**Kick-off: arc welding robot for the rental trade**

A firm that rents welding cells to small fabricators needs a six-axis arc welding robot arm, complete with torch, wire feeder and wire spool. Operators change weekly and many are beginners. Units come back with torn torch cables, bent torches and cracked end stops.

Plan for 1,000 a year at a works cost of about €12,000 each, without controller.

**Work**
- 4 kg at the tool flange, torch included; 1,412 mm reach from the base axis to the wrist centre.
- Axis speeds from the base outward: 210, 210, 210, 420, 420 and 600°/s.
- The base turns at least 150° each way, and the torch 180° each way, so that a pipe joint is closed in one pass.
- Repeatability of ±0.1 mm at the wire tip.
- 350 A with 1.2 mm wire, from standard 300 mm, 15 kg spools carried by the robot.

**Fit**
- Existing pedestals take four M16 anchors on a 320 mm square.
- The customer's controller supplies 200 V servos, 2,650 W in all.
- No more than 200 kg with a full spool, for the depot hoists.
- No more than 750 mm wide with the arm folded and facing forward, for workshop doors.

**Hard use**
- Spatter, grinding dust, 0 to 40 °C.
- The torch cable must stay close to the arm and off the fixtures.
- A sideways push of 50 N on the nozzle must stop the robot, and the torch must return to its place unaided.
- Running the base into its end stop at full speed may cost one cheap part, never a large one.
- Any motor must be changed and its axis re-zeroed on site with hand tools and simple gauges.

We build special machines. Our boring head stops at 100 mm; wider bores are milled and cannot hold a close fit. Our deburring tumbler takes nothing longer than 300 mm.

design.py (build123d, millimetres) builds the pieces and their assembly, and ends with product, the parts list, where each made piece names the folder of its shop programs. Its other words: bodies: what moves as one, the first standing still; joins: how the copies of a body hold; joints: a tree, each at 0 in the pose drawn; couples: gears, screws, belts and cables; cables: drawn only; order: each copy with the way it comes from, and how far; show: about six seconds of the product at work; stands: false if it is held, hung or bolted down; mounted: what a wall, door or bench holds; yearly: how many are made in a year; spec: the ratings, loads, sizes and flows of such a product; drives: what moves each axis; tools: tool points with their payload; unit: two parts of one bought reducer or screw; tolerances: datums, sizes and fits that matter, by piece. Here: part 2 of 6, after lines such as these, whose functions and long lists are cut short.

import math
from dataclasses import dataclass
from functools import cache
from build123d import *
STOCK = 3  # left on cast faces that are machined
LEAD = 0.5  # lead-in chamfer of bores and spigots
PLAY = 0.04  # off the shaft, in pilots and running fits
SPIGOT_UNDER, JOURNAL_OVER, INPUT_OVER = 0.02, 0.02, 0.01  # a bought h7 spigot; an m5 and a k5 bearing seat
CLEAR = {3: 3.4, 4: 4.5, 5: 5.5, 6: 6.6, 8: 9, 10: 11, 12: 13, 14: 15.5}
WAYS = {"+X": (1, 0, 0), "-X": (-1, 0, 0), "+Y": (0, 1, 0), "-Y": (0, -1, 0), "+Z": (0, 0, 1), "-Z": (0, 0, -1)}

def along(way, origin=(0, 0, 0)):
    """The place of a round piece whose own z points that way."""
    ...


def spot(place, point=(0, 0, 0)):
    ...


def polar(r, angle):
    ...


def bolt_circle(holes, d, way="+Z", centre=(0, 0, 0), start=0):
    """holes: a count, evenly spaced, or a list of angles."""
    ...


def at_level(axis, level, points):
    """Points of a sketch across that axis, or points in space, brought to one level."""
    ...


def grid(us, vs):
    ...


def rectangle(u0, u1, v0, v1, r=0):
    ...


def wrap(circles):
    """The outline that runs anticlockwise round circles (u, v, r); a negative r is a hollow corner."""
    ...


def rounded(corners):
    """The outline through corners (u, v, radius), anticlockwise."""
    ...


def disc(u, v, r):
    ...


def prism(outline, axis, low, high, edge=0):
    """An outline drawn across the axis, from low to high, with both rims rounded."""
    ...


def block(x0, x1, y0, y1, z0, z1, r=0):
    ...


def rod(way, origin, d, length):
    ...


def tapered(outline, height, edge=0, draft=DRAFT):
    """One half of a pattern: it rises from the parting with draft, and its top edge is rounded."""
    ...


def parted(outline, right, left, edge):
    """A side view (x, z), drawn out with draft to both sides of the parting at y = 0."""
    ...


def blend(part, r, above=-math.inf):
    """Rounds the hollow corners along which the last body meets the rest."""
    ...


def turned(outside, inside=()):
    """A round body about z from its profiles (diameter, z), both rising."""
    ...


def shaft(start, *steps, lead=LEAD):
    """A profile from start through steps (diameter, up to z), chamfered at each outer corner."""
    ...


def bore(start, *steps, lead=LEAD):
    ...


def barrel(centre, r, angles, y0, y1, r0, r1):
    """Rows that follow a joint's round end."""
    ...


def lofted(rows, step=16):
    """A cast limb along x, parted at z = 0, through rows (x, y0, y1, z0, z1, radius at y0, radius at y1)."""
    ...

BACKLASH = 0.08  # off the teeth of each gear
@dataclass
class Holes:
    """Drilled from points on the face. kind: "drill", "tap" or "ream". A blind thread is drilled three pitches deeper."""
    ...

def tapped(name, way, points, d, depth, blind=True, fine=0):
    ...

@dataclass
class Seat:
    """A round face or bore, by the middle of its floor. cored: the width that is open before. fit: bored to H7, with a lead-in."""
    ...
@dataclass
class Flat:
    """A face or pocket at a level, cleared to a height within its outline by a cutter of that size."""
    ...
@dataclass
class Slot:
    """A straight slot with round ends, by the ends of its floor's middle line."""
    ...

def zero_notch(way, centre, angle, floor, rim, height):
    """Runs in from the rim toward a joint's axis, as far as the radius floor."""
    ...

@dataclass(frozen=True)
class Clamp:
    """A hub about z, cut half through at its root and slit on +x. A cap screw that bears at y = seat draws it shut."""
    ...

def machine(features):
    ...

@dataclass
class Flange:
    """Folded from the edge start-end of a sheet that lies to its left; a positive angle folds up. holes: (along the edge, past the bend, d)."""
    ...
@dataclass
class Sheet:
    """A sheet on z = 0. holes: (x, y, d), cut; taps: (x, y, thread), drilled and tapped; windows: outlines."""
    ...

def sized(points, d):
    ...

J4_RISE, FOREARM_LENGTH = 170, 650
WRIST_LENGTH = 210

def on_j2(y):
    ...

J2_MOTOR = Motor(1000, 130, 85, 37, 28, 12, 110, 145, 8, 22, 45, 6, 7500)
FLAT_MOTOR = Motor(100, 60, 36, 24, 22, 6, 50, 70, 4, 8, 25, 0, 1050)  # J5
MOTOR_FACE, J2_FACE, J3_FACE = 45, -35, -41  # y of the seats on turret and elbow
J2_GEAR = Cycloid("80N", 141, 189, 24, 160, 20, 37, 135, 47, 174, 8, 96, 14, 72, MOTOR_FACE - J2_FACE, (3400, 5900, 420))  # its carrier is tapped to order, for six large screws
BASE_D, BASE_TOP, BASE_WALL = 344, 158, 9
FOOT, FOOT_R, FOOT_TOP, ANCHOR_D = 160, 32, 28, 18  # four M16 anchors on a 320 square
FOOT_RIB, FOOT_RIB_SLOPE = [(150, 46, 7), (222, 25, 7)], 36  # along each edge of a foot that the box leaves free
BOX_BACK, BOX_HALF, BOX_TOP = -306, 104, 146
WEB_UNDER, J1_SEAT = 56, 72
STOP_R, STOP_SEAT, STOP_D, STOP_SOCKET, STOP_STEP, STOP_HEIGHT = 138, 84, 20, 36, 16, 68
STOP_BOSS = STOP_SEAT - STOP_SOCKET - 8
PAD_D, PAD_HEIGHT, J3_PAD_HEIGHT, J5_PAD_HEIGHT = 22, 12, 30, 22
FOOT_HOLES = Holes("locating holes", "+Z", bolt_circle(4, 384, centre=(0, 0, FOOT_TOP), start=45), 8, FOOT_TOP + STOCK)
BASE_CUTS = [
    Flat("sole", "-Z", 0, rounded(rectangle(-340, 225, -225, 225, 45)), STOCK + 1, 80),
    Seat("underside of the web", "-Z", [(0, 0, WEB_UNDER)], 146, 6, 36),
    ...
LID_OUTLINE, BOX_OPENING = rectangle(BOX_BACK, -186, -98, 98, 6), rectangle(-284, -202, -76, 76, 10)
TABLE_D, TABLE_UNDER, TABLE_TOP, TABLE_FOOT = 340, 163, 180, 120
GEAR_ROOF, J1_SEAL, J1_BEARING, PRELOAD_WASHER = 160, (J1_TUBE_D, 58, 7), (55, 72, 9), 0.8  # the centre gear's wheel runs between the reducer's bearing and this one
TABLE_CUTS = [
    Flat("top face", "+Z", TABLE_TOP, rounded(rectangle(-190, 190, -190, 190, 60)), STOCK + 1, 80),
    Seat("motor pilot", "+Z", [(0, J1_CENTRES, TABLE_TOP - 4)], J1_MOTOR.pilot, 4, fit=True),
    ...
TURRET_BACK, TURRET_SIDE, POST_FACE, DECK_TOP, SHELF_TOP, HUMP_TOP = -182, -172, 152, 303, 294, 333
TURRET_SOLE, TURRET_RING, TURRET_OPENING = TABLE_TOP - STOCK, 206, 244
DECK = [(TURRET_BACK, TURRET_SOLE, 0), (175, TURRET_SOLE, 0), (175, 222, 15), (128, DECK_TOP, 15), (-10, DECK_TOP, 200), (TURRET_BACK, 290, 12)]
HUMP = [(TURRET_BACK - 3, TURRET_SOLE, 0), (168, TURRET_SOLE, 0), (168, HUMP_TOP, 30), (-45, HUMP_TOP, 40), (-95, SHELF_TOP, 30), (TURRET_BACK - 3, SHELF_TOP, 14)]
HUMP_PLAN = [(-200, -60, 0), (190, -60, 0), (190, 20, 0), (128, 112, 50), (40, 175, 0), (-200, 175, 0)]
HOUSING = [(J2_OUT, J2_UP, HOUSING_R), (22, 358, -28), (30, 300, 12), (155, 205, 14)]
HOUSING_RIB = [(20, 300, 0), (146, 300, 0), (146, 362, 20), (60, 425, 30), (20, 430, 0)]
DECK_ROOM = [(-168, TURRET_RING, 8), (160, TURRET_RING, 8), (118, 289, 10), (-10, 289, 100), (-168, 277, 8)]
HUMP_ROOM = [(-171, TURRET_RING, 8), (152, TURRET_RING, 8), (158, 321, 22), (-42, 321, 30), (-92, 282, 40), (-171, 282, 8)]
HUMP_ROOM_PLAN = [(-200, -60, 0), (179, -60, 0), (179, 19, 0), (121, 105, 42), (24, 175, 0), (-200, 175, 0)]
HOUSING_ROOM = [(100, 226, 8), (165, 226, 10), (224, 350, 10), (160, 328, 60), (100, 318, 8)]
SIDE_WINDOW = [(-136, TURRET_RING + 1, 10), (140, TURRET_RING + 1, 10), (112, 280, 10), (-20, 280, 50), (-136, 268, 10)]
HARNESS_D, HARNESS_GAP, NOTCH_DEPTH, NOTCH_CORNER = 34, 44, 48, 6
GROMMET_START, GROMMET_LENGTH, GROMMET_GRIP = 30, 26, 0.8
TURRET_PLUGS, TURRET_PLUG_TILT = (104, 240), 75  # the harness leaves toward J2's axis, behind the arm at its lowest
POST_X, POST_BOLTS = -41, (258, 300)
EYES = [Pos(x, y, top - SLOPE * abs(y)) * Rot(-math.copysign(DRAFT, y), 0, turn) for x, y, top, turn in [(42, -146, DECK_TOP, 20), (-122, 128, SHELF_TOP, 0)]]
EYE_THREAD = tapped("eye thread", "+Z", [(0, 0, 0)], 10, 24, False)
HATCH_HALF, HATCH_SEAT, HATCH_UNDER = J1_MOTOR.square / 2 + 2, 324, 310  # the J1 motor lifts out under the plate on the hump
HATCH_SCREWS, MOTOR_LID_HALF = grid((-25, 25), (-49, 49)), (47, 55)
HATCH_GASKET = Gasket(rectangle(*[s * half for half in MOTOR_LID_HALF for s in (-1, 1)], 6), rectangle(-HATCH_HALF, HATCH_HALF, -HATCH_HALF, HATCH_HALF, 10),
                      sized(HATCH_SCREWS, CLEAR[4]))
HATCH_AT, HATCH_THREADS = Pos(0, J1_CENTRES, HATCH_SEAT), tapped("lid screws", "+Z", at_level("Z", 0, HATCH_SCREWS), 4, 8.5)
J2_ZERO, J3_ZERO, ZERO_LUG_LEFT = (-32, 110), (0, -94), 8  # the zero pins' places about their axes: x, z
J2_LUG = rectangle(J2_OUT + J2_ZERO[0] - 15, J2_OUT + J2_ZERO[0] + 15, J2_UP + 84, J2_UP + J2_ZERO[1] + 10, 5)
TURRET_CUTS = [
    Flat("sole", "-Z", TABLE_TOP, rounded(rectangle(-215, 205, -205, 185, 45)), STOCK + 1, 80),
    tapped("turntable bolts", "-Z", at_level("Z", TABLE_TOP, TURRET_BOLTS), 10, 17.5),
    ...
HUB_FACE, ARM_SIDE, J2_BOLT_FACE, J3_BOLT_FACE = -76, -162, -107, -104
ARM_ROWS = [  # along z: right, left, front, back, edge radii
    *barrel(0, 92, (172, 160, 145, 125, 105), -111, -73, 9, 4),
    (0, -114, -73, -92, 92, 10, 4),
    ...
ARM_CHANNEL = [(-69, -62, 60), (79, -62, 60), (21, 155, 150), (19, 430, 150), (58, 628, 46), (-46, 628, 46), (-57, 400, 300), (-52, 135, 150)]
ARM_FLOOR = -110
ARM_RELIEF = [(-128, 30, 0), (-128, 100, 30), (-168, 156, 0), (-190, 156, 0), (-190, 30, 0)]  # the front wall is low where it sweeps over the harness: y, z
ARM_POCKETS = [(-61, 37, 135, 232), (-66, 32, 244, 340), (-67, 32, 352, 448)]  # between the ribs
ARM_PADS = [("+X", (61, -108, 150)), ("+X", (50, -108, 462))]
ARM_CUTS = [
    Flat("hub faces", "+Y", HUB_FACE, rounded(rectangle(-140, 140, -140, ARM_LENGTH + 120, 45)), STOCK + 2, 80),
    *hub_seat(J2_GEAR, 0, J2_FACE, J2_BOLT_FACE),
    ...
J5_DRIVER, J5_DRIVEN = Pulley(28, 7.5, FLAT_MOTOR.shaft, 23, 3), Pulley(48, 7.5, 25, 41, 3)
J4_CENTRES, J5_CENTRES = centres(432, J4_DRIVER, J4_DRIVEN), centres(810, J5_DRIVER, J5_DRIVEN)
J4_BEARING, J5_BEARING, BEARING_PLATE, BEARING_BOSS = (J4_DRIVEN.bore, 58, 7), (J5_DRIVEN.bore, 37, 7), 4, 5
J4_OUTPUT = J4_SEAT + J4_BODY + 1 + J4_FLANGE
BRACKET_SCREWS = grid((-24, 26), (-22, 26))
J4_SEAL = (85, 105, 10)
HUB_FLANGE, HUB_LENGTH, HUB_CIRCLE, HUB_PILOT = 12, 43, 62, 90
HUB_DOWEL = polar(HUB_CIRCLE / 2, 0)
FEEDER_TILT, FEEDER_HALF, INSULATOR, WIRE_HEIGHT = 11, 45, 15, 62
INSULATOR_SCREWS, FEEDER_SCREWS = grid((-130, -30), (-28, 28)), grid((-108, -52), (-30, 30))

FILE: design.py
FEEDER_BRACKET = Sheet(6, rounded([(-42, -FEEDER_HALF, 0), (42, -FEEDER_HALF, 8), (42, FEEDER_HALF, 8), (-42, FEEDER_HALF, 0)]), sized(BRACKET_SCREWS, CLEAR[6]), radius=8,
                       flanges=[Flange((-42, FEEDER_HALF), (-42, -FEEDER_HALF), -FEEDER_TILT, 148, [(FEEDER_HALF - y, -x, 6) for x, y in INSULATOR_SCREWS])])
FEEDER_SEAT, FEEDER_WASHER = 12, 1.6  # the live screws' heads stay clear of the bracket
INSULATOR_SIZE = (-146, -4, -FEEDER_HALF, FEEDER_HALF, 4)
INSULATOR_CUTS = [tapped("bracket screws", "-Z", at_level("Z", 0, INSULATOR_SCREWS), 5, INSULATOR, False),
                  Seat("counterbores", "-Z", at_level("Z", FEEDER_SEAT, FEEDER_SCREWS), 13, FEEDER_SEAT),
                  Holes("feeder screws", "-Z", at_level("Z", FEEDER_SEAT, FEEDER_SCREWS), CLEAR[6], INSULATOR - FEEDER_SEAT)]
ROLL_X, ROLL_D = -76, 36

# ---------------------------------------------------------------- forearm: origin at the wrist point, x along J4, the beam toward -y
FOREARM_ROOT = J4_OUTPUT + HUB_LENGTH - FOREARM_LENGTH
FOREARM_BACK, NECK_D, FOREARM_SIDE, FOREARM_FACE = -391, 112, -131, -65
FOREARM_ROWS = [  # along x: outer, inner, bottom, top, edge radii
    (-400, -135, 62, -60, 60, 8, 50),
    (-376, -135, 52, -60, 60, 8, 48),
    (-340, -135, 14, -60, 60, 8, 30),
    (-300, -135, -30, -60, 60, 8, 14),
    (-265, -135, -53, -57, 57, 8, 12),
    (-232, -135, -64, -50, 50, 9, 12),
    (-180, -135, -72, -44, 44, 10, 12),
    (-110, -135, -72, -43, 43, 11, 12),
    (-55, -135, -63, -46, 46, 16, 8),
    *barrel(0, 49, (90, 65, 45, 28, 12), -135, -62, 20, 4),
]
FOREARM_ROOM = [
    (-380, -120, -46, -52, 52, 5, 8),
    (-320, -120, -52, -52, 52, 5, 8),
    (-290, -120, -59, -51, 51, 5, 8),
    (-250, -120, -75, -46, 46, 5, 8),
    (-190, -120, -85, -37, 37, 5, 8),
    (-110, -120, -83, -35, 35, 5, 8),
    (-54, -120, -83, -35, 35, 5, 8),
]
CABLE_SCOOP = [(-323, 19), (-292, 46), (-250, 66), (-190, 77), (-115, 69)]  # x, radius about J4
FOREARM_WINDOW = [(-381, -43, 6), (-292, -43, 20), (-240, -18, 20), (-112, -18, 10), (-112, 18, 10), (-240, 18, 20), (-292, 43, 20), (-381, 43, 6)]
FOREARM_SCREWS = [(x, s * z) for x, z in [(-380, 48.5), (-290, 48.5), (-222, 25), (-118, 25)] for s in (-1, 1)]
FOREARM_COVER = [(-388, -55, 6), (-272, -55, 12), (-228, -32, 30), (-96, -32, 16), (-96, 32, 16), (-228, 32, 30), (-272, 55, 12), (-388, 55, 6)]
FOREARM_COVER_HEAD, FOREARM_COVER_TAIL, FOREARM_COVER_SEAT, FOREARM_COVER_EDGE, FOREARM_COVER_STEP = 11, 6, 5, 3, -264  # it stands higher over the motor
FOREARM_COVER_CUTS = [Flat("hollow", "-Z", FOREARM_COVER_HEAD - 3, rounded(rectangle(-380, FOREARM_COVER_STEP - 8, -41, 41, 11)), FOREARM_COVER_HEAD - 3),
                      Flat("channel", "-Z", FOREARM_COVER_TAIL - 3, rounded(rectangle(-290, -112, -18, 18, 7)), FOREARM_COVER_TAIL - 3, 12),
                      Flat("step", "+Z", FOREARM_COVER_TAIL, rounded(rectangle(FOREARM_COVER_STEP, -84, -66, 66, 11)), FOREARM_COVER_HEAD - FOREARM_COVER_TAIL),
                      Seat("counterbores", "+Z", at_level("Z", FOREARM_COVER_SEAT, FOREARM_SCREWS), 8, FOREARM_COVER_HEAD - FOREARM_COVER_SEAT),
                      Holes("cover screws", "+Z", at_level("Z", FOREARM_COVER_SEAT, FOREARM_SCREWS), CLEAR[4], FOREARM_COVER_SEAT)]
J5_MOTOR_FACE, J5_BELT, J5_SEAT, J5_OUTPUT, TUNNEL_WALL = -103, -111, -94, -60, -128  # y
J5_BODY_D, J5_BODY, J5_FLANGE_D, J5_FIXED_CIRCLE, J5_OUTPUT_CIRCLE = 80, 24, 64, 73, 54  # hollow strain wave unit, size 17
J5_BEARING_PLATE = (shaft(-BEARING_BOSS, (46, 0), (J5_BODY_D - PLAY, BEARING_PLATE)),
                    bore(-BEARING_BOSS, (J5_BEARING[1] - 5, BEARING_PLATE - J5_BEARING[2]), (J5_BEARING[1], BEARING_PLATE)))
J5_PLATE_CUTS = [Holes("reducer screws", "-Z", bolt_circle(8, J5_FIXED_CIRCLE, start=22.5), CLEAR[3], BEARING_PLATE)]
J5_SEAL, J5_HEADS = (J5_FLANGE_D, J5_BODY_D, 5), J5_BODY - 3  # it shuts the unit's mouth, over the sunk screws; the unit is greased for life
# J6's lead is three finished lengths. The middle one, the link, crosses J5 as loose cores in a braid, and its slim plug passes the J5 tube. The J5 motor has a flying lead.
# Their couplings are screwed down behind the forearm's window and under the wrist cover
WRIST_LEAD, LINK_D = 6, 4.5
COUPLING_D, PLUG_LENGTH, SOCKET_LENGTH, COUPLING_NOSE, SOCKET_EAR = 12, 30, 26, 8, (19, -10, 2)
COUPLING_PAD, COUPLING_PAD_TOP = rectangle(-228, -184, -17, 17, 6), -91
FOREARM_COUPLINGS = [along("-Y", (x, COUPLING_PAD_TOP, z)) * Rot(0, 0, angle) for x, z, angle in [(-211, 10, 0), (-201, -10, 180)]]  # J6, J5
# The tip is closed, so guide and belt go in before the reducer, in sight through its open bore. The link is pressed into the guide, which slides along a channel to a stop.
# The belt is laid out round the tunnel's end, on a shelf that holds it level with the teeth of the pulley that then enters it
GUIDE_ENDS, GUIDE_HALF, GUIDE_HEIGHT, GUIDE_GROOVE, BELT_SHELF = (-135, -15), 11, 7.5, [(0, 1.8), (1, 1.8), (1, 3), (6.2, 3)], -120
GUIDE_SECTION = [(0, -GUIDE_HALF), (GUIDE_HEIGHT, -GUIDE_HALF), (GUIDE_HEIGHT, GUIDE_HALF), (0, GUIDE_HALF), *GUIDE_GROOVE, *[(y, -z) for y, z in GUIDE_GROOVE[::-1]]]
GUIDE_SCREWS = at_level("Y", TUNNEL_WALL - 6, grid([-68], (-7, 7)))
GUIDE_THREADS = tapped("guide screws", "-Y", at_level("Y", 0, GUIDE_SCREWS), 3, GUIDE_HEIGHT, False)
TIP_PAD, TIP_PAD_TOP, BELT_PORT = rectangle(-21, 21, -81, -67, 3), 52, (-66, -114, 41)
PLATE_SLOTS = grid((-14, 14), (-37.5, 37.5))
MOTOR_PLATE = Sheet(4, rounded(rectangle(-31, 31, -42.5, 42.5, 8)), [(0, 0, FLAT_MOTOR.pilot + 0.5)], sized(FLAT_MOTOR.bolts(), FLAT_MOTOR.bolt),
                    [wrap([(x - 1.5, y, CLEAR[4] / 2), (x + 1.5, y, CLEAR[4] / 2)]) for x, y in PLATE_SLOTS])
J5_PAD = (-84, -71, 0)
HUB_SCREWS = bolt_circle(6, HUB_CIRCLE, "+X", (FOREARM_ROOT + 14, 0, 0), 30)
FOREARM_CUTS = [
    Flat("cover face", "-Y", FOREARM_SIDE, rounded(rectangle(-405, -92, -72, 72, 12)), 5),
    tapped("cover screws", "-Y", at_level("Y", FOREARM_SIDE, FOREARM_SCREWS), 4, 8.5),
    Flat("motor ledges", "-Y", J5_MOTOR_FACE, rounded(rectangle(-J5_CENTRES - 34, -J5_CENTRES + 34, -43.5, 43.5, 7)), J5_MOTOR_FACE - FOREARM_SIDE, 12),
    tapped("motor plate screws", "-Y", [(x - J5_CENTRES, J5_MOTOR_FACE, z) for x, z in PLATE_SLOTS], 4, 10),
    Seat("wrist face", "+Y", [(0, FOREARM_FACE, 0)], 160, STOCK + 1, 56),
    Seat("reducer pilot", "+Y", [(0, J5_SEAT, 0)], J5_BODY_D, FOREARM_FACE - J5_SEAT, 56, True),
    tapped("reducer screws", "+Y", bolt_circle(8, J5_FIXED_CIRCLE, "+Y", (0, J5_SEAT, 0), 22.5), 3, 10),
    tapped("socket screws", "-Y", [spot(place, SOCKET_EAR[:2]) for place in FOREARM_COUPLINGS], 3, 7),
    Seat("pad seat", "+Y", [J5_PAD], PAD_D + 2, 8),
    tapped("pad thread", "+Y", [J5_PAD], 6, 12),
    Seat("neck face", "-X", [(FOREARM_ROOT - 5, 0, 0)], NECK_D + 6, STOCK + 1, 30),
    Seat("hub pilot", "-X", [(FOREARM_ROOT, 0, 0)], J4_SEAL[0], 5, 30, True),
    Holes("hub screws", "-X", at_level("X", FOREARM_ROOT, HUB_SCREWS), CLEAR[6], HUB_SCREWS[0][0] - FOREARM_ROOT),
    Holes("dowel hole", "-X", [(FOREARM_ROOT, *HUB_DOWEL)], 5, 7, "ream", True),
    Seat("counterbores", "+X", HUB_SCREWS, 11, 88),
    Seat("guide screw faces", "-Y", GUIDE_SCREWS, 7, 2),
    Holes("guide screws", "-Y", GUIDE_SCREWS, CLEAR[3], 7),
    zero_notch("-X", (FOREARM_ROOT + 4, 0, 0), -90, NECK_D / 2 - 7, NECK_D / 2, 9),
    zero_notch("+Y", (0, FOREARM_FACE - 9, 0), -90, 44, TIP_PAD_TOP, 9),
    tapped("gauge screws", "+Z", at_level("Z", TIP_PAD_TOP, grid((-13, 13), [-74])), 4, 6),
    Seat("belt port face", "+Z", [BELT_PORT], 16, 6),
    tapped("belt port", "+Z", [BELT_PORT], 6, 8, False),  # for a tension gauge
]

# ---------------------------------------------------------------- wrist: origin at the wrist point, x along J6
WRIST_OUTER, WRIST_INNER, WRIST_TONGUE, WRIST_FLOOR, WRIST_R, WRIST_HALF, WRIST_EDGE = -63, -32, -51, -49, 47, 35, 4
GEARBOX_BACK, HEAD_BACK, HEAD_FRONT = 134, 162, 188
J6_SEAT, J6_CHAMBER, J6_SHIM = 166, 176, 0.5  # the shim is picked to take up the bearings' end play
J6_MODULE, J6_PINION_TEETH, J6_GEAR_TEETH, J6_RATIO = 1, 56, 88, 30
J6_CENTRES = J6_MODULE * (J6_PINION_TEETH + J6_GEAR_TEETH) / 2
J6_BEARING, J6_SEAL = (60, 78, 10), (60, 72, 6)
WRIST_OUTLINE = [(0, 0, WRIST_R), (105, -WRIST_HALF - 200, -200), (HEAD_FRONT - 7, 6 - WRIST_HALF, 6), (HEAD_FRONT - 7, WRIST_HALF - 6, 6), (105, WRIST_HALF + 200, -200)]
WRIST_COVER = [(0, 0, 43), (142, -23, 8), (142, 23, 8)]
WRIST_COVER_HEIGHT, WRIST_COVER_SEAT = 9, 4
WRIST_DOME, DOME_TOP, DOME_EDGE = [(0, 0, 33), (100, 0, 20)], 15, 5
WRIST_SCREWS = [(-37.5, 0), (60, -31), (60, 31), (142, -22), (142, 22)]
TONGUE_SCREWS, TONGUE_DOWEL, WRIST_NOTCH = [(170, -26), (170, 26)], (169, 0), 112
WRIST_SEAT = J5_OUTPUT + J5_BEARING[2] + PRELOAD_WASHER
J5_TUBE_FLANGE, J5_TUBE_PILOT, J5_TUBE_BORE = 2, 30, 15  # the tube keeps J6's lead off the fast shaft, and ends beyond its pulley
J5_TUBE_LENGTH = WRIST_FLOOR - J5_BELT + J5_DRIVEN.width + 1.5
J5_TUBE = (shaft(-J5_TUBE_FLANGE, (61, 0), (J5_TUBE_PILOT - PLAY, 2.5), (17.6, J5_TUBE_LENGTH), lead=0.3), bore(-J5_TUBE_FLANGE, (J5_TUBE_BORE, J5_TUBE_LENGTH), lead=0.6))
J5_TUBE_CUTS = [Holes("reducer screws", "-Z", bolt_circle(8, J5_OUTPUT_CIRCLE, centre=(0, 0, -J5_TUBE_FLANGE), start=22.5), CLEAR[3], J5_TUBE_FLANGE)]
J5_LINER_BORE = 13
# The link lies in the wrist in loose turns, like a clock spring. J5's 270 degrees wind and unwind them, so that it bends and is not twisted
COIL_R, COIL_PITCH, COIL_FOOT, COIL_END = 22, 6, WRIST_FLOOR + 7.5, 77
CABLE_POCKET = [(0, 0, 33), (115, 0, 18)]
WRIST_COUPLING = along("+Y", (0, WRIST_FLOOR, 0)) * Rot(0, 0, 90 - COIL_END) * Pos(64, -COIL_R)
NOTCH_HALF, NOTCH_FLOOR, NOTCH_LEAD, RIM_SCREW = 6, WRIST_FLOOR + 2, -40, (5, -41, WRIST_R - 3.5)
WRIST_CUTS = [
    Flat("step for the head", "+Y", WRIST_TONGUE, rounded(rectangle(HEAD_BACK, 215, -55, 55, 11)), WRIST_INNER - WRIST_TONGUE),
    Flat("cable pocket", "+Y", WRIST_FLOOR, wrap(CABLE_POCKET), WRIST_INNER - WRIST_FLOOR),
    Flat("lead notch", "+Y", NOTCH_FLOOR, rounded(rectangle(WRIST_NOTCH - NOTCH_HALF, WRIST_NOTCH + NOTCH_HALF, -50, 0, 5.5)), WRIST_INNER - NOTCH_FLOOR, 10),
    tapped("socket screw", "+Y", [spot(WRIST_COUPLING, SOCKET_EAR[:2])], 3, 7),
    Seat("counterbore", "+Z", [RIM_SCREW], 8, 4),
    tapped("accessory screw", "+Z", [RIM_SCREW], 4, 6.5),
    Holes("reducer screws", "+Y", bolt_circle(8, J5_OUTPUT_CIRCLE, "+Y", (0, WRIST_FLOOR, 0), 22.5), CLEAR[3], WRIST_FLOOR - J5_OUTPUT),
    tapped("cover screws", "+Y", at_level("Y", WRIST_INNER, WRIST_SCREWS), 3, 8),
    Seat("reducer pilot", "-Y", [(0, J5_OUTPUT, 0)], J5_FLANGE_D, J5_OUTPUT - WRIST_OUTER, fit=True),
    Seat("bearing seat", "-Y", [(0, WRIST_SEAT, 0)], J5_BEARING[1], WRIST_SEAT - J5_OUTPUT, fit=True),
    Seat("tube pilot", "-Y", [(0, WRIST_FLOOR + 0.5, 0)], J5_TUBE_PILOT, WRIST_FLOOR + 0.5 - WRIST_SEAT, fit=True),
    zero_notch("-Y", (0, WRIST_OUTER + 10, 0), 90, WRIST_R - 7, WRIST_R, 10),
    Seat("counterbores", "-Y", at_level("Y", WRIST_OUTER + 6, TONGUE_SCREWS), 11, 6),
    Holes("head screws", "-Y", at_level("Y", WRIST_OUTER + 6, TONGUE_SCREWS), CLEAR[6], WRIST_TONGUE - WRIST_OUTER - 6),
    Holes("dowel hole", "-Y", at_level("Y", WRIST_OUTER, [TONGUE_DOWEL]), 5, WRIST_TONGUE - WRIST_OUTER, "ream"),
]
WRIST_COVER_CUTS = [Flat("hollow", "-Z", WRIST_COVER_HEIGHT - 2.5, wrap(CABLE_POCKET), WRIST_COVER_HEIGHT - 2.5),
                    Flat("hollow of the dome", "-Z", DOME_TOP - 2.5, wrap([(x, y, r - 4) for x, y, r in WRIST_DOME]), DOME_TOP - WRIST_COVER_HEIGHT),
                    Seat("counterbores", "+Z", at_level("Z", WRIST_COVER_SEAT, WRIST_SCREWS), 6.5, WRIST_COVER_HEIGHT - WRIST_COVER_SEAT),
                    Holes("cover screws", "+Z", at_level("Z", WRIST_COVER_SEAT, WRIST_SCREWS), CLEAR[3], WRIST_COVER_SEAT)]
HEAD_R, EAR_CIRCLE, EAR_R, EAR_ANGLES, GEARBOX_HALF = 50, 103, 5.5, (-15, 25, 65, 105), 35
EARS = [polar(EAR_CIRCLE / 2, a) for a in EAR_ANGLES]
GEARBOX_OUTLINE = rectangle(-GEARBOX_HALF, GEARBOX_HALF, -J6_CENTRES - GEARBOX_HALF, -J6_CENTRES + GEARBOX_HALF, 8)
GEARBOX_CORNERS = [(s * (GEARBOX_HALF - 8), -J6_CENTRES - GEARBOX_HALF + 8, 8) for s in (-1, 1)]
HEAD_OUTLINE = [*GEARBOX_CORNERS, (GEARBOX_HALF + 9, -40, -9),
                *[c for a in EAR_ANGLES for c in [(0, 0, HEAD_R), (*polar(HEAD_R + 6.7, a - 12), -6.5), (*polar(EAR_CIRCLE / 2, a), EAR_R), (*polar(HEAD_R + 6.7, a + 12), -6.5)]],
                (WRIST_TONGUE + 5, 34, 5), (WRIST_TONGUE + 5, -34, 5), (-GEARBOX_HALF - 7, -46, -7)]
NOSE_SCREWS = [(-41, 30), (-41, -30), *[(s * 28, -J6_CENTRES - 28) for s in (-1, 1)]]
HOOD_SCREWS = grid((-29, 29), (-29, 29))
GEARHEAD_CIRCLE, GEARHEAD_PILOT, GEARHEAD_SHAFT, GEARHEAD_KEY = 44, 24, 10, 3
HEAD_CUTS = [
    Seat("gear chamber", "+X", [(J6_CHAMBER, 0, 0)], 92, HEAD_FRONT - J6_CHAMBER),
    Seat("pinion chamber", "+X", [(J6_CHAMBER, 0, -J6_CENTRES)], 61, HEAD_FRONT - J6_CHAMBER),
    Seat("bearing seat", "+X", [(J6_SEAT - J6_SHIM, 0, 0)], J6_BEARING[1], J6_BEARING[2] + J6_SHIM, fit=True),
    Seat("cable way", "+X", [(HEAD_BACK - 1, 0, 0)], 46, J6_SEAT - HEAD_BACK + 1),
    Seat("relief", "+X", [(J6_SEAT - 1.5, 0, 0)], 72, 1.5, 46),
    Seat("gearhead pilot", "+X", [(J6_SEAT - 1, 0, -J6_CENTRES)], GEARHEAD_PILOT, J6_CHAMBER - J6_SEAT + 1, fit=True),
    Seat("counterbores", "+X", bolt_circle(4, GEARHEAD_CIRCLE, "+X", (J6_CHAMBER - 4, 0, -J6_CENTRES), 45), 6.5, 4),
    Holes("gearhead screws", "+X", bolt_circle(4, GEARHEAD_CIRCLE, "+X", (J6_CHAMBER - 4, 0, -J6_CENTRES), 45), CLEAR[3], J6_CHAMBER - 4 - J6_SEAT),
    Holes("ear screws", "+X", at_level("X", HEAD_FRONT, EARS), CLEAR[4], HEAD_FRONT - HEAD_BACK),
    tapped("nose screws", "+X", at_level("X", HEAD_FRONT, NOSE_SCREWS), 4, 9),
    Seat("gearhead pocket", "-X", [(J6_SEAT, 0, -J6_CENTRES)], 58, J6_SEAT - GEARBOX_BACK),
    tapped("hood screws", "-X", [(GEARBOX_BACK, y, z - J6_CENTRES) for y, z in HOOD_SCREWS], 3, 8),
    tapped("arm screws", "-Y", at_level("Y", WRIST_TONGUE, TONGUE_SCREWS), 6, 11.5),
    Holes("dowel hole", "-Y", at_level("Y", WRIST_TONGUE, [TONGUE_DOWEL]), 5, 5, "ream", True),
]
NOSE_D, NOSE_COLLAR, NOSE_PLATE, NOSE_LENGTH, NOSE_SEAT = 114, 113, 9, 20, 12  # the nose lies along its own z, from the head's face
NOSE_OUTLINE = [*GEARBOX_CORNERS, (GEARBOX_HALF + 9, -50, -9), (0, 0, NOSE_D / 2), (-GEARBOX_HALF - 9, -50, -9)]
NOSE_DOWELS, J6_ZERO = [(s * 28, -48) for s in (-1, 1)], 45
HEAD_CUTS.append(Holes("dowel holes", "+X", at_level("X", HEAD_FRONT, NOSE_DOWELS), 5, 8, "ream", True))
NOSE_CUTS = [
    Seat("gear relief", "-Z", [(0, 0, 2)], 92, 2),
    Seat("bearing seat", "-Z", [(0, 0, NOSE_SEAT)], J6_BEARING[1], NOSE_SEAT - 2, fit=True),
    Seat("seal bore", "-Z", [(0, 0, NOSE_LENGTH - 1.5)], J6_SEAL[1], NOSE_LENGTH - 1.5 - NOSE_SEAT, fit=True),
    Seat("spatter lip", "-Z", [(0, 0, NOSE_LENGTH + 0.5)], 62, 2),
    Seat("pinion relief", "-Z", [(0, -J6_CENTRES, 6)], 30, 6),
    tapped("ear screws", "-Z", at_level("Z", 0, EARS), 4, 11),
    Holes("dowel holes", "-Z", at_level("Z", 0, NOSE_DOWELS), 5, 4.5, "ream", True),
    Seat("counterbores", "+Z", at_level("Z", 5, NOSE_SCREWS), 7.5, NOSE_LENGTH - 5),
    Holes("nose screws", "+Z", at_level("Z", 5, NOSE_SCREWS), CLEAR[4], 5),
    zero_notch("+Z", (0, 0, NOSE_LENGTH - 4), J6_ZERO, 44, NOSE_COLLAR / 2, 4),
]
HOOD_HALF, HOOD_HEIGHT, HOOD_FLANGE, HOOD_WALL = 30, 106, 6, 4
HOOD_NOTCH, HOOD_ENTRY = 10, (12, 24)  # open at the rim, so that the hood goes over the plugged-in lead; y, z
HOOD_CUTS = [Flat("rim", "-Z", 0, rounded(rectangle(-48, 48, -48, 48, 11)), STOCK + 1), Holes("hood screws", "-Z", at_level("Z", 0, HOOD_SCREWS), CLEAR[3], HOOD_FLANGE),
             Slot("lead notch", "-X", *at_level("X", HOOD_WALL + 2 - HOOD_HALF, [(HOOD_ENTRY[0], -HOOD_NOTCH), HOOD_ENTRY]), HOOD_NOTCH, 12, 8)]
J6_PLUG_SIZE, PLUG_NOSE, PLUG_GRIP = (12, 11, 20), (4, 7, 12), 0.06  # it stands in the hood's corner, and its lead runs forward there

# ---------------------------------------------------------------- spindle, shock sensor and torch: origin on the tool flange, z along J6
SPINDLE_BORE, TOOL_CIRCLE, TOOL_DOWEL = 40, 50, (25, 0)  # tool flange: pilot 40, six M5 on 50, one dowel
SPINDLE_BACK, SPINDLE_FRONT = J6_SEAT - WRIST_LENGTH, HEAD_FRONT + NOSE_SEAT - J6_BEARING[2] - WRIST_LENGTH
SPINDLE_TEETH = (SPINDLE_BACK + 12, SPINDLE_FRONT - 2)
JOURNAL = J6_BEARING[0] + JOURNAL_OVER
SPINDLE = (shaft(SPINDLE_BACK, (JOURNAL, SPINDLE_BACK + J6_BEARING[2]), (65, SPINDLE_TEETH[0]), (J6_MODULE * (J6_GEAR_TEETH + 2), SPINDLE_TEETH[1]),
                 (65, SPINDLE_FRONT), (JOURNAL, 0)), bore(SPINDLE_BACK, (SPINDLE_BORE, 0)))
SPINDLE_CUTS = [tapped("tool screws", "+Z", bolt_circle(6, TOOL_CIRCLE, start=30), 5, 10), Holes("dowel hole", "+Z", [(*TOOL_DOWEL, 0)], 5, 7, "ream", True)]
# The pinion is split. Four springs turn its loose half against the keyed one, so that each bears on one flank of the spindle's teeth
J6_PINION_WIDTH, J6_PINION_HALF, J6_PINION_HUB, J6_PINION_D = 10, 5, 18, J6_MODULE * (J6_PINION_TEETH + 2)
SCISSOR_SPAN = (J6_PINION_HALF, J6_PINION_WIDTH - 0.1)
J6_PINION = shaft(0, (J6_PINION_D, J6_PINION_HALF), (J6_PINION_HUB - PLAY, J6_PINION_WIDTH), lead=0.3), bore(0, (GEARHEAD_SHAFT, J6_PINION_WIDTH), lead=0.3)
SCISSOR_GEAR = shaft(SCISSOR_SPAN[0], (J6_PINION_D, SCISSOR_SPAN[1]), lead=0.3), bore(SCISSOR_SPAN[0], (J6_PINION_HUB, SCISSOR_SPAN[1]), lead=0.3)
SCISSOR_SPRING = {"wire": 0.9, "outer": 6, "active_coils": 5, "free_length": 14.2, "fitted_length": 11}  # 32 N each: no play up to 3.5 N m at the flange
SCISSOR_R, SCISSOR_ANGLES, SCISSOR_TWIST = 17.5, (0, 90, 180, 270), math.degrees(4 * BACKLASH / J6_MODULE / J6_PINION_TEETH)
SCISSOR_PIN, SCISSOR_PIN_D = polar(20, 45), 3  # out of mesh, it keeps the halves' teeth within 0.3 of each other


def spring_pockets(way, twist=0):
    """Half of each spring lies in either gear, and bears on one end of its pocket."""
    side, half, end = WAYS[way][2], SCISSOR_SPRING["outer"] / 2, SCISSOR_SPRING["fitted_length"] / 2
    outline = rounded(rectangle(SCISSOR_R - half - 1.3, SCISSOR_R + half + 1.3, *sorted((-side * end, side * (end + 3.5))), 1.3))
    return [Flat("spring pocket", way, J6_PINION_HALF - side * (half + 0.1), Rot(0, 0, angle - twist) * outline, half + 0.1, 2.5) for angle in SCISSOR_ANGLES]


PINION_CUTS = [*spring_pockets("+Z"), Holes("pin hole", "+Z", [(*SCISSOR_PIN, J6_PINION_HALF)], SCISSOR_PIN_D, J6_PINION_HALF)]
SCISSOR_CUTS = [*spring_pockets("-Z", SCISSOR_TWIST), Holes("pin hole", "-Z", [(*SCISSOR_PIN, J6_PINION_HALF)], SCISSOR_PIN_D + 0.5, J6_PINION_HALF)]

# The shock sensor is closed on the bench, from behind, and goes on its adapter as a unit: two dowels place it, six screws hold it.
SENSOR_D, SENSOR_BORE, SENSOR_MOUTH, ADAPTER_TOP, CAP_TOP, SENSOR_SEAT, SENSOR_END, SWITCH_R, SWITCH_STUD = 88, 56, 35.5, 10, 15, 59.5, 78, 19, 8
SENSOR_SCREWS, SENSOR_DOWELS, CLOSING_SCREWS = bolt_circle(6, 76, start=30), bolt_circle(2, 76), bolt_circle([60, 120, 240, 300], 65)
TOOL_SCREWS = bolt_circle(6, TOOL_CIRCLE, centre=(0, 0, 4.5), start=30)
SWITCHES = bolt_circle([180, 0], 2 * SWITCH_R, centre=(0, 0, CAP_TOP))  # in series: one opens at 1 degree of tilt, whichever way
TOOL_ADAPTER = shaft(-3, (SPINDLE_BORE - PLAY, 0), (SENSOR_D, ADAPTER_TOP)), bore(-3, (35, ADAPTER_TOP))
ADAPTER_CUTS = [Seat("counterbores", "+Z", TOOL_SCREWS, 9.5, ADAPTER_TOP - TOOL_SCREWS[0][2]),
                Holes("tool screws", "+Z", TOOL_SCREWS, CLEAR[5], TOOL_SCREWS[0][2]),
                Seat("room for the closing screws", "+Z", at_level("Z", ADAPTER_TOP - 5, CLOSING_SCREWS), 8, 5),
                tapped("sensor screws", "+Z", at_level("Z", ADAPTER_TOP, SENSOR_SCREWS), 4, ADAPTER_TOP, False),
                Holes("flange dowel", "+Z", [(*TOOL_DOWEL, ADAPTER_TOP)], 5, ADAPTER_TOP, "ream"),
                Holes("sensor dowels", "+Z", at_level("Z", ADAPTER_TOP, SENSOR_DOWELS), 4, ADAPTER_TOP, "ream"),
                *[Slot("room for a switch", "+Z", (side * SWITCH_R / 2, 0, 2), (side * (SWITCH_R - 1), 0, 2), 7, ADAPTER_TOP - 2, 5) for side in (-1, 1)],
                zero_notch("+Z", (0, 0, 2), J6_ZERO + 90, SENSOR_D / 2 - 6, SENSOR_D / 2, ADAPTER_TOP - 2)]
SENSOR_CAP = shaft(ADAPTER_TOP, (SENSOR_D, CAP_TOP)), bore(ADAPTER_TOP, (31, CAP_TOP))
CAP_CUTS = [Holes("screws", "+Z", at_level("Z", CAP_TOP, SENSOR_SCREWS + CLOSING_SCREWS), CLEAR[4], CAP_TOP - ADAPTER_TOP),
            tapped("switch threads", "+Z", SWITCHES, 4, CAP_TOP - ADAPTER_TOP, False),
            Holes("sensor dowels", "+Z", at_level("Z", CAP_TOP, SENSOR_DOWELS), 4, CAP_TOP - ADAPTER_TOP, "ream")]
BOOT_BARB, BOOT_START = 53, SENSOR_END - 5  # the boot is stretched over a barb
SENSOR_HOUSING = ([(SENSOR_D - 1, CAP_TOP), (SENSOR_D, CAP_TOP + LEAD), (SENSOR_D, 23), (66, 46), (66, 60), (59, BOOT_START),
                   (BOOT_BARB - 1.2, BOOT_START), (BOOT_BARB - 1.2, BOOT_START + 1.5), (BOOT_BARB, BOOT_START + 2.5), (BOOT_BARB - 2.5, SENSOR_END)],
                  bore(CAP_TOP, (SENSOR_BORE, SENSOR_SEAT), (SENSOR_MOUTH, SENSOR_END)))
# The plunger sits on six balls without play, and tilts 10 degrees off them before it meets the housing's mouth: 35 at the nozzle after a switch has opened.
# Nothing stiff reaches back into the spindle: the torch cable itself bends there
BALL_D, BALL_SINK, BALL_CIRCLE = 6, 3.5, 45
BALL_SEATS = Seat("ball seats", "-Z", bolt_circle(6, BALL_CIRCLE, centre=(0, 0, SENSOR_SEAT + BALL_SINK)), BALL_D - 0.1, BALL_SINK)
HOUSING_SCREWS = at_level("Z", 27, SENSOR_SCREWS)
HOUSING_CUTS = [Seat("counterbores", "+Z", HOUSING_SCREWS, 8, 19), BALL_SEATS,
                Holes("sensor screws", "-Z", at_level("Z", CAP_TOP, SENSOR_SCREWS), CLEAR[4], HOUSING_SCREWS[0][2] - CAP_TOP),
                tapped("closing screws", "-Z", at_level("Z", CAP_TOP, CLOSING_SCREWS), 4, 21.5),  # they are 4 deep in their threads before the spring bears
                Holes("sensor dowels", "-Z", at_level("Z", CAP_TOP, SENSOR_DOWELS), 4, 6, "ream", True)]
PLUNGER_BACK, PLUNGER_FACE, PLUNGER_STEM, BUSH_D, SEAT_HOLE = 53, SENSOR_SEAT - 1.2, 30, 25, 3
PLUNGER = ([*shaft(PLUNGER_BACK, (SENSOR_BORE - 3, PLUNGER_FACE)), (PLUNGER_STEM + 2, PLUNGER_FACE), (PLUNGER_STEM, PLUNGER_FACE + 1),
            *shaft(PLUNGER_FACE, (PLUNGER_STEM, SENSOR_END))[2:]], bore(PLUNGER_BACK, (BUSH_D, SENSOR_END)))
SEAT_APEX = SENSOR_SEAT + BALL_SINK - BALL_D / 2 * (1 + math.sqrt(2))
SEAT_CONE = [(SEAT_HOLE, SEAT_APEX + SEAT_HOLE / 2), (2 * (PLUNGER_FACE - SEAT_APEX), PLUNGER_FACE)]  # 90 degrees, hardened and ground

SEAT_HOLES = Holes("ball seats", "+Z", at_level("Z", PLUNGER_FACE, BALL_SEATS.points), SEAT_HOLE, PLUNGER_FACE - PLUNGER_BACK)
SENSOR_SPRING = {"wire": 5, "outer": 54, "active_coils": 2.5, "free_length": 54, "fitted_length": PLUNGER_BACK - CAP_TOP}  # 345 N: yields to 30 N at the tip

# The neck is a copper conductor in a glass-silicone sleeve in a dead steel jacket; the three are slid together straight and bent as one.
NECK_TUBE, NECK_WALL, NECK_START, NECK_BEND_AT, NECK_RADIUS, NECK_ANGLE, NECK_TAIL = 14, 2.5, 100, 142, 70, 45, 58
SLEEVE_WALL, JACKET_D, JACKET_WALL, JACKET_SHORT = 1, 18, 1, 3
HOLDER_BACK, HOLDER_COLLAR, HOLDER_END = PLUNGER_BACK + 5, SENSOR_END + 4, 120
HOLDER_D, HOLDER_HEAD = 20, 28  # bush and boot cover all of the live holder
# The torch cable ends in a power pin. Two set screws bear in its sunk flats: they take the cable's twist and pull, and press it home for the current. An O-ring seals the gas
TORCH_CABLE, FERRULE_BACK, PIN_D, PIN_FLAT, PIN_SCREW, PIN_STEP = 22, 38, 14, 6, 87, 92.5
PIN_NOSE, PIN_RING, PIN_RING_D, PIN_END = 12, 95, 9.5, 98  # on the thinner nose the ring passes the screws' holes untouched
NECK_RING, NECK_CORD = 103.5, 1.5  # the gas seal, behind the clamp's slit
NECK_LEAD = 0.5  # the chamfer on the conductor's ends, which leads it into that seal
TORCH_HOLDER = (shaft(HOLDER_BACK, (HOLDER_D + 0.08, HOLDER_COLLAR), (HOLDER_HEAD, HOLDER_END)),
                bore(HOLDER_BACK, (PIN_D, PIN_STEP), (PIN_NOSE, PIN_END), (NECK_TUBE - 2 * NECK_WALL, NECK_START), (NECK_TUBE + PLAY, HOLDER_END)))
SENSOR_BUSH = shaft(PLUNGER_BACK, (BUSH_D - 0.15, SENSOR_END), (HOLDER_HEAD, HOLDER_COLLAR)), bore(PLUNGER_BACK, (HOLDER_D, HOLDER_COLLAR))
NECK_CLAMP = Clamp(NECK_TUBE, HOLDER_HEAD, HOLDER_END - 13, HOLDER_END, 3, 5.5)  # it passes the welding current
NECK_SCREW = NECK_CLAMP.head[2]
NECK_GROOVE = Seat("ring groove", "+Z", [(0, 0, NECK_RING - 1)], NECK_TUBE + 1.6 * NECK_CORD, 2)
PIN_SCREWS = {way: along(way, (0, 0, PIN_SCREW)) for way in ("-X", "+Y")}
HOLDER_CUTS = [tapped("neck screw", "-X", [(-HOLDER_HEAD / 2, 0, NECK_SCREW)], 5, 7.5, False),
               *[tapped("pin screw", way, [spot(place, (0, 0, HOLDER_HEAD / 2))], 6, HOLDER_HEAD / 2 - PIN_FLAT, False) for way, place in PIN_SCREWS.items()]]
NECK_DIMPLE = Seat("dimple", "-X", [(1 - NECK_TUBE / 2, 0, NECK_SCREW)], 5, 1)  # the set screw is run in lightly, and only clocks the neck
BOOT_SKIRT, BOOT_END = 103, HOLDER_END + 6  # its thin skirt folds as the torch tilts; its bores are moulded a twentieth under holder and neck
BOOT = ([(58.5, BOOT_START), (55, SENSOR_END), (41, BOOT_SKIRT), (36, BOOT_SKIRT + 6), (34, HOLDER_END), (22, BOOT_END)],
        [(BOOT_BARB - 1.6, BOOT_START), (BOOT_BARB - 1.8, SENSOR_END + 1), (37, BOOT_SKIRT), (HOLDER_HEAD + 4, BOOT_SKIRT + 6), (HOLDER_HEAD + 3, HOLDER_END - 3), (HOLDER_HEAD - 1.4, HOLDER_END - 2.5),
         (HOLDER_HEAD - 1.6, HOLDER_END), (JACKET_D - 0.8, HOLDER_END), (JACKET_D - 1, BOOT_END)])
NECK_END = Pos(NECK_RADIUS, 0, NECK_BEND_AT) * Rot(0, NECK_ANGLE, 0) * Pos(-NECK_RADIUS, 0, NECK_TAIL)
TIP_SEAT, NOZZLE_START, NOZZLE_END, NOZZLE_D, STICK_OUT = 42, 10, 72, 21, 14  # from the neck's end
LINER_D, LINER_GUIDE, TIP_BACK = 4.5, 29, TIP_SEAT - 8  # the gas passes round the liner as far as the holes; beyond them the liner is centred, and butts on the tip
TIP_BODY = (shaft(-14, (10, 0), (15, 4), (12, 20), (10.5, TIP_SEAT), lead=0.6), [(7.6, -14), (6.5, -13.05), (6.5, LINER_GUIDE), (5, LINER_GUIDE + 0.3), (5, TIP_SEAT)])
GAS_HOLES = Holes("gas holes", "+X", [(5.25, 0, 26.5)], 3.5, 10.5)
NOZZLE_INSULATOR = shaft(-7, (NOZZLE_D, NOZZLE_START), (18, 22)), bore(-7, (JACKET_D + 0.4, 0), (15.4, 4), (12, 22), lead=0)  # its skirt laps the neck's jacket
NOZZLE = ([(NOZZLE_D - 1, NOZZLE_START), (NOZZLE_D, NOZZLE_START + LEAD), (NOZZLE_D, 56), (18, NOZZLE_END)],
          [(18, NOZZLE_START), (18, 24), (17, 24), (17, 56), (15, NOZZLE_END)])
CONTACT_TIP = ([(5, TIP_BACK), (6, TIP_BACK + LEAD), (6, TIP_SEAT), (8, TIP_SEAT), (8, 62), (5, NOZZLE_END - 1)],
               [(3.6, TIP_BACK), (1.4, TIP_BACK + 1.9), (1.4, NOZZLE_END - 1)])  # M6 tip for 1.2 wire, with a 60 degree entry

# ---------------------------------------------------------------- spool stand: origin on the spool's axis, at the back of the cover
SPOOL_X, SPOOL_Y, SPOOL_Z = -72, 204, 528
POST_W, POST_D, POST_WALL, POST_FOOT = 50, 40, 3, 240
HEAD_LEFT, HEAD_RIGHT, HEAD_LOW, HEAD_HIGH = -50, 60, -44, 44
SPOOL_BOLTS = bolt_circle([0, 120, 240], 62)
SPOOL_HOLES = [*sized(SPOOL_BOLTS, CLEAR[8]), (0, 0, CLEAR[10])]
SPOOL_HEAD = Sheet(4, rounded(rectangle(HEAD_LEFT, HEAD_RIGHT, HEAD_LOW, HEAD_HIGH)), SPOOL_HOLES, radius=4, flanges=[
    Flange((HEAD_LEFT, HEAD_HIGH), (HEAD_LEFT, HEAD_LOW + 2), 90, 22), Flange((HEAD_RIGHT, HEAD_LOW + 2), (HEAD_RIGHT, HEAD_HIGH), 90, 22),
    Flange((HEAD_LEFT + 2, HEAD_LOW), (HEAD_RIGHT - 2, HEAD_LOW), 90, POST_D + 5)])
POST_TOP = SPOOL_Z + HEAD_LOW - SPOOL_HEAD.thickness - SPOOL_HEAD.radius
SPOOL_ARM_TILT, SPOOL_ARM_HALF, CONDUIT_HOLE = 17, 40, (66, 38)
CONDUIT_PLATE, CONDUIT_SIZE, CONDUIT_SCREWS = 6, (-40, 18, -38, 28, 4), grid((-32, 10), (-30, 20))  # it keeps the live wire's fitting off the arm
CONDUIT_CUTS = [Holes("fitting", "+Z", [(0, 0, CONDUIT_PLATE)], 10.5, CONDUIT_PLATE), Holes("screws", "+Z", at_level("Z", CONDUIT_PLATE, CONDUIT_SCREWS), CLEAR[4], CONDUIT_PLATE)]
SPOOL_ARM_TIP = ((-252, SPOOL_ARM_HALF), (-285, -SPOOL_ARM_HALF))
SPOOL_ARM = Sheet(4, rounded([(*SPOOL_ARM_TIP[1], 0), (44, -SPOOL_ARM_HALF, 12), (44, SPOOL_ARM_HALF, 12), (*SPOOL_ARM_TIP[0], 0)]),
                  [*sized(bolt_circle(3, 62, start=SPOOL_ARM_TILT), CLEAR[8]), (0, 0, CLEAR[10])], radius=4,
                  flanges=[Flange(*SPOOL_ARM_TIP, -90, 85, [(*CONDUIT_HOLE, 26), *[(CONDUIT_HOLE[0] + x, CONDUIT_HOLE[1] - y, CLEAR[4]) for x, y in CONDUIT_SCREWS]])])
COVER_R, SPOUT_X, SPOUT_Y, SPOUT_R = 155, -232, 24, 20
SPOOL_COVER = [(0, 0, COVER_R), (SPOUT_X, SPOUT_Y, SPOUT_R)]
COVER_DEPTH, COVER_WALL, COVER_DRAFT, COVER_EDGE, COVER_FLARE, LID_LAP = 60, 2.5, 3, 8, 3, 6
SPACER_D = 18  # steel rings carry the bolts' clamp through the cover
AXLE_FLANGE = Sheet(10, wrap([(*p[:2], 15) for p in SPOOL_BOLTS]), [(0, 0, CLEAR[10])], sized(SPOOL_BOLTS, 8))
AXLE_FOOT = COVER_WALL + AXLE_FLANGE.thickness
AXLE_D, AXLE_SHOULDER, AXLE_END, BRAKE_LINING = 20, 84, 130, 2  # from the flange
SPOOL_AXLE = shaft(0, (AXLE_D - 0.1, AXLE_SHOULDER), (12, AXLE_END), lead=1), ()
AXLE_THREADS = [tapped("centre bolt", "-Z", [(0, 0, 0)], 10, 20), tapped("thumb screw", "+Z", [(0, 0, AXLE_END)], 6, 12)]
SPOOL_D, SPOOL_WIDTH, SPOOL_BORE, SPOOL_SEAT, SPOOL_NUT, HUB_THREAD = 300, 103, 50.5, 8, 12, 48  # S300 spool, EN ISO 544, at its least bore
DRIVE_PIN, DRIVE_HOLE, SPOOL_FLANGE = (0, 44.5), 10, 104  # the same standard's driving hole
# Hub and drive pin are plastic: the hub runs dry on its axle, and both keep live wire on a steel basket off the earthed stand
DRIVE_PIN_D, DRIVE_PIN_LENGTH, DRIVE_PIN_GRIP = 8, 20, 0.2
SPOOL_HUB_CUTS = [Holes("drive pin", "-Z", [(*DRIVE_PIN, BRAKE_LINING)], DRIVE_PIN_D - DRIVE_PIN_GRIP, SPOOL_SEAT - BRAKE_LINING)]
BRAKE_SEAT, WINDING_D, WIRE_D, WIRE_ANGLE = 88, 270, 1.2, 42
WIRE_RUN = Rot(0, 0, WIRE_ANGLE) * along("-X", (0, (WINDING_D + WIRE_D) / 2, CONDUIT_HOLE[1] + SPOOL_ARM.radius))  # from the winding toward the conduit
SPOUT_WALL = math.degrees(math.atan2(-SPOUT_Y, -SPOUT_X) - math.acos((SPOUT_R - COVER_R) / math.hypot(SPOUT_X, SPOUT_Y)))
EYELET = Rot(0, 0, SPOUT_WALL) * Pos(COVER_R + COVER_FLARE, -155, COVER_DEPTH) * Rot(0, COVER_DRAFT, 0) * along("+X", (0, 0, WIRE_RUN.position.Z - COVER_DEPTH))
EYELET_MOUTH, EYELET_SHANK, FORMED_WALL = 8, 10, COVER_WALL + 0.3  # so near the rim the sheet is drawn less thin
WIRE_HOLE = Holes("wire outlet", "+Z", [(0, 0, COVER_WALL)], 10.5, COVER_WALL)
SPOOL_HUB = (shaft(BRAKE_LINING, (SPOOL_FLANGE, SPOOL_SEAT), (SPOOL_BORE - 0.5, SPOOL_SEAT + SPOOL_WIDTH - 5), (HUB_THREAD, 126), lead=1),
             bore(BRAKE_LINING, (AXLE_D, BRAKE_SEAT), (34, 126)))
RING_NUT = shaft(0, (68, SPOOL_NUT), lead=1), bore(0, (HUB_THREAD, SPOOL_NUT), lead=0)
BRAKE_SPRING = {"wire": 3, "outer": 22, "active_coils": 3, "free_length": 27, "fitted_length": 21}  # 240 N, 1.9 N m of drag


# ================================================================ castings: the outer body, less the room that the cores leave, then machined
def foot_rib(side):
    toe, _, r = FOOT_RIB[-1]
    with BuildPart() as part:
        with Locations((0, 0, FOOT_TOP - 16)):
            add(tapered(wrap([(x, side * y, r) for x, y, r in FOOT_RIB]), 80))
        split(bisect_by=Plane(Pos(toe - 2, 0, FOOT_TOP) * Rot(0, FOOT_RIB_SLOPE, 0)), keep=Keep.BOTTOM)
        fillet(part.faces().sort_by(Axis.Z)[-1].edges(), r / 2)
    return part.part


@cache
def base_body():
    with BuildPart() as part:
        with Locations((0, 0, -STOCK)):
            add(tapered(disc(0, 0, BASE_D / 2), BASE_TOP + STOCK, 3))
            with PolarLocations(0, 4, 45):
                add(tapered(wrap([(120, 0, 62), (FOOT * math.sqrt(2), 0, FOOT_R)]), FOOT_TOP + STOCK, 6))
            blend(part, 5, 0)
            add(tapered(rounded(rectangle(BOX_BACK - STOCK - 1, -110, -BOX_HALF, BOX_HALF, 10)), BOX_TOP + 2 * STOCK, 4, 1))
            blend(part, 5, 0)
        for angle, side in [(45, 1), (45, -1), (-45, 1), (-45, -1), (135, -1), (-135, 1)]:
            add(Rot(0, 0, angle) * foot_rib(side))
    return part.part


@cache
def base_rooms():
    inside = BASE_D - 2 * BASE_WALL
    with BuildPart() as upper:
        add(turned([(inside - 16, J1_SEAT - 2), (inside - 4, J1_SEAT + 4), (inside - 8, BASE_TOP + 1)]))
        add(turned([(190, J1_SEAT - 3), (176, J1_SEAT + 4 + STOCK)]), mode=Mode.SUBTRACT)
        add(prism(wrap([(-STOP_R, 0, 24), (-175, 0, 30)]), "Z", 60, STOP_SEAT), mode=Mode.SUBTRACT)  # stop lug
    with BuildPart() as lower:
        add(block(BOX_BACK + 18, -120, -92, 92, 8, BOX_TOP - 17, 8))
        add(Pos(0, 0, -STOCK) * tapered(disc(0, 0, BASE_D / 2 + 1), BASE_TOP), mode=Mode.SUBTRACT)  # the box's room follows the drum, so that the wall between them is even
        add(turned([(inside, -STOCK - 1), (inside - 3, WEB_UNDER - 3), (inside - 15, WEB_UNDER + 3), (172, WEB_UNDER + 3), (158, WEB_UNDER - STOCK), (38, WEB_UNDER - STOCK), (38, 90)]))
        add(block(-200, -120, -80, 80, 8, WEB_UNDER - 2, 8))
        add(Pos(-STOP_R, 0) * turned([(36, STOP_BOSS), (46, WEB_UNDER + 4)]), mode=Mode.SUBTRACT)
        add(prism(rounded(rectangle(-80, 80, 20, 124, 10)), "X", BOX_BACK - 6, BOX_BACK + 30))
        add(prism(rounded(BOX_OPENING), "Z", 110, BOX_TOP + STOCK + 1))
    return upper.part + lower.part


def make_base():
    with BuildPart() as part:
        add(base_body())
        add(base_rooms(), mode=Mode.SUBTRACT)
        machine([*BASE_CUTS, FOOT_HOLES])
    return part.part


@cache
def turntable_body():
    top, foot = TABLE_TOP + STOCK, TABLE_FOOT - STOCK
    with BuildPart() as part:
        with BuildSketch(Plane.XZ):
            add(rounded([(0, GEAR_ROOF - STOCK, 0), (84, GEAR_ROOF - STOCK, 4), (86, foot, 0), (114, foot, 2), (116, TABLE_UNDER, 6),
                         (TABLE_D / 2 - 0.6, TABLE_UNDER, 4), (TABLE_D / 2, top, 0), (0, top, 0)]))
        revolve(axis=Axis.Z)
        add(along("-Z", (0, 0, TABLE_UNDER + 1)) * tapered(wrap([(108, 0, 11), (STOP_R, 0, 11)]), TABLE_UNDER + 1 - foot, 2))  # stop dog
        blend(part, 2, TABLE_FOOT)
    return part.part


def make_turntable():
    with BuildPart() as part:
        add(turntable_body())
        machine(TABLE_CUTS)
    return part.part


@cache
def turret_body():
    sunk = lambda corners: rounded([(x, z - 20 * (z == TURRET_SOLE), r or 14) for x, z, r in corners])
    with BuildPart() as part:
        add(parted(sunk(HUMP), 30, POST_FACE + STOCK, 8))
        add(prism(rounded(HUMP_PLAN), "Z", 100, 400), mode=Mode.INTERSECT)
        add(parted(wrap(HOUSING), STOCK - J2_FACE, MOTOR_FACE + STOCK, 8))
        blend(part, 5)
        add(parted(rounded(J2_LUG), STOCK - J2_FACE, ZERO_LUG_LEFT, 2))
        add(Plane.XZ * tapered(sunk(DECK), STOCK - TURRET_SIDE, 5))
        add(prism(rounded(HOUSING_RIB), "X", 40, 90) & prism(rounded([(54, 0, 0), (72, 0, 0), (68, 150, 0), (58, 150, 0)]), "Z", 290, 440))
        split(bisect_by=Plane.XY.offset(TURRET_SOLE))
    return part.part


def harness_way(plugs, tilt, side):
    """The notch by which the harness leaves a plug block behind a side cover."""
    return along("-Y", (plugs[0], side, plugs[1])) * Rot(0, 0, tilt) * block(0, 110, -HARNESS_GAP / 2, HARNESS_GAP / 2, -NOTCH_DEPTH, 12, NOTCH_CORNER)


def gear_room(gear, motor, centre, face):
    return along("+Y", centre) * turned([(gear.pilot - 8, face - STOCK - 1), (gear.pilot - 8, 14), (motor.pilot - 8, 26), (motor.pilot - 8, MOTOR_FACE + STOCK + 1)])


@cache
def turret_rooms():
    with BuildPart() as part:
        add(prism(rounded(HUMP_ROOM), "Y", -20, POST_FACE - 7, 6))
        add(prism(rounded(HUMP_ROOM_PLAN), "Z", 100, 400), mode=Mode.INTERSECT)
        add(prism(rounded(DECK_ROOM), "Y", TURRET_SIDE + 18, 10, 6))
        add(prism(rounded(HOUSING_ROOM), "Y", -23, 33, 6))
        add(prism(rounded(SIDE_WINDOW), "Y", TURRET_SIDE - STOCK - 1, -120))
        add(rod("+Z", (0, 0, TURRET_SOLE - 1), TURRET_OPENING, 40))
        add(prism(rounded(rectangle(-148, -70, 210, 250, 12)), "X", TURRET_BACK - 4, -150))
        with Locations(along("-Y", (TURRET_PLUGS[0], TURRET_SIDE, TURRET_PLUGS[1])) * Rot(0, 0, TURRET_PLUG_TILT)):  # the grommet's seat
            add(block(GROMMET_START, 80, -HARNESS_GAP / 2 - 6, HARNESS_GAP / 2 + 6, -NOTCH_DEPTH - 6, 12, 3), mode=Mode.SUBTRACT)
        add(harness_way(TURRET_PLUGS, TURRET_PLUG_TILT, TURRET_SIDE))
        for eye in EYES:
            add(eye * turned([(22, -EYE_THREAD.depth), (30, 0)]), mode=Mode.SUBTRACT)
        add(block(POST_X - 13, POST_X + 13, POST_FACE - 26, POST_FACE + 5, POST_BOLTS[0] - 14, HUMP_TOP, 6), mode=Mode.SUBTRACT)
        x, y = (half + 2 for half in MOTOR_LID_HALF)
        with Locations(HATCH_AT):
            add(block(-x - 5, x + 5, -y - 5, y + 5, HATCH_UNDER - HATCH_SEAT, 20, 3), mode=Mode.SUBTRACT)
            add(prism(rounded(HATCH_GASKET.window), "Z", -30, 0))
            add(prism(rounded(rectangle(-x, x, -y, y, 8)), "Z", 0, 50))
    return part.part, gear_room(J2_GEAR, J2_MOTOR, on_j2(0), J2_FACE)


def make_turret():
    with BuildPart() as part:
        add(turret_body())
        add(turret_rooms(), mode=Mode.SUBTRACT)
        machine(TURRET_CUTS)
        for eye in EYES:
            add(eye * EYE_THREAD.cutters()[0], mode=Mode.SUBTRACT)
        add([HATCH_AT * cutter for cutter in HATCH_THREADS.cutters()], mode=Mode.SUBTRACT)
    return part.part


@cache
def lower_arm_body():
    return Rot(0, -90, 0) * lofted(ARM_ROWS)


@cache
def lower_arm_room():
    with BuildPart() as part:
        add(prism(rounded(ARM_CHANNEL), "Y", ARM_SIDE - 30, ARM_FLOOR, 4))
        add(prism(rounded(ARM_RELIEF), "X", 0, 100))
        for x0, x1, z0, z1 in ARM_POCKETS:
            add(block(x0, x1, ARM_SIDE + 17, -94, z0, z1, 10))
        for way, point in ARM_PADS:
            add(along(way, point) * turned([(18, -21), (26, 0)]), mode=Mode.SUBTRACT)
    return part.part


def make_lower_arm():
    with BuildPart() as part:
        add(lower_arm_body())
        add(lower_arm_room(), mode=Mode.SUBTRACT)
        machine(ARM_CUTS)
    return part.part
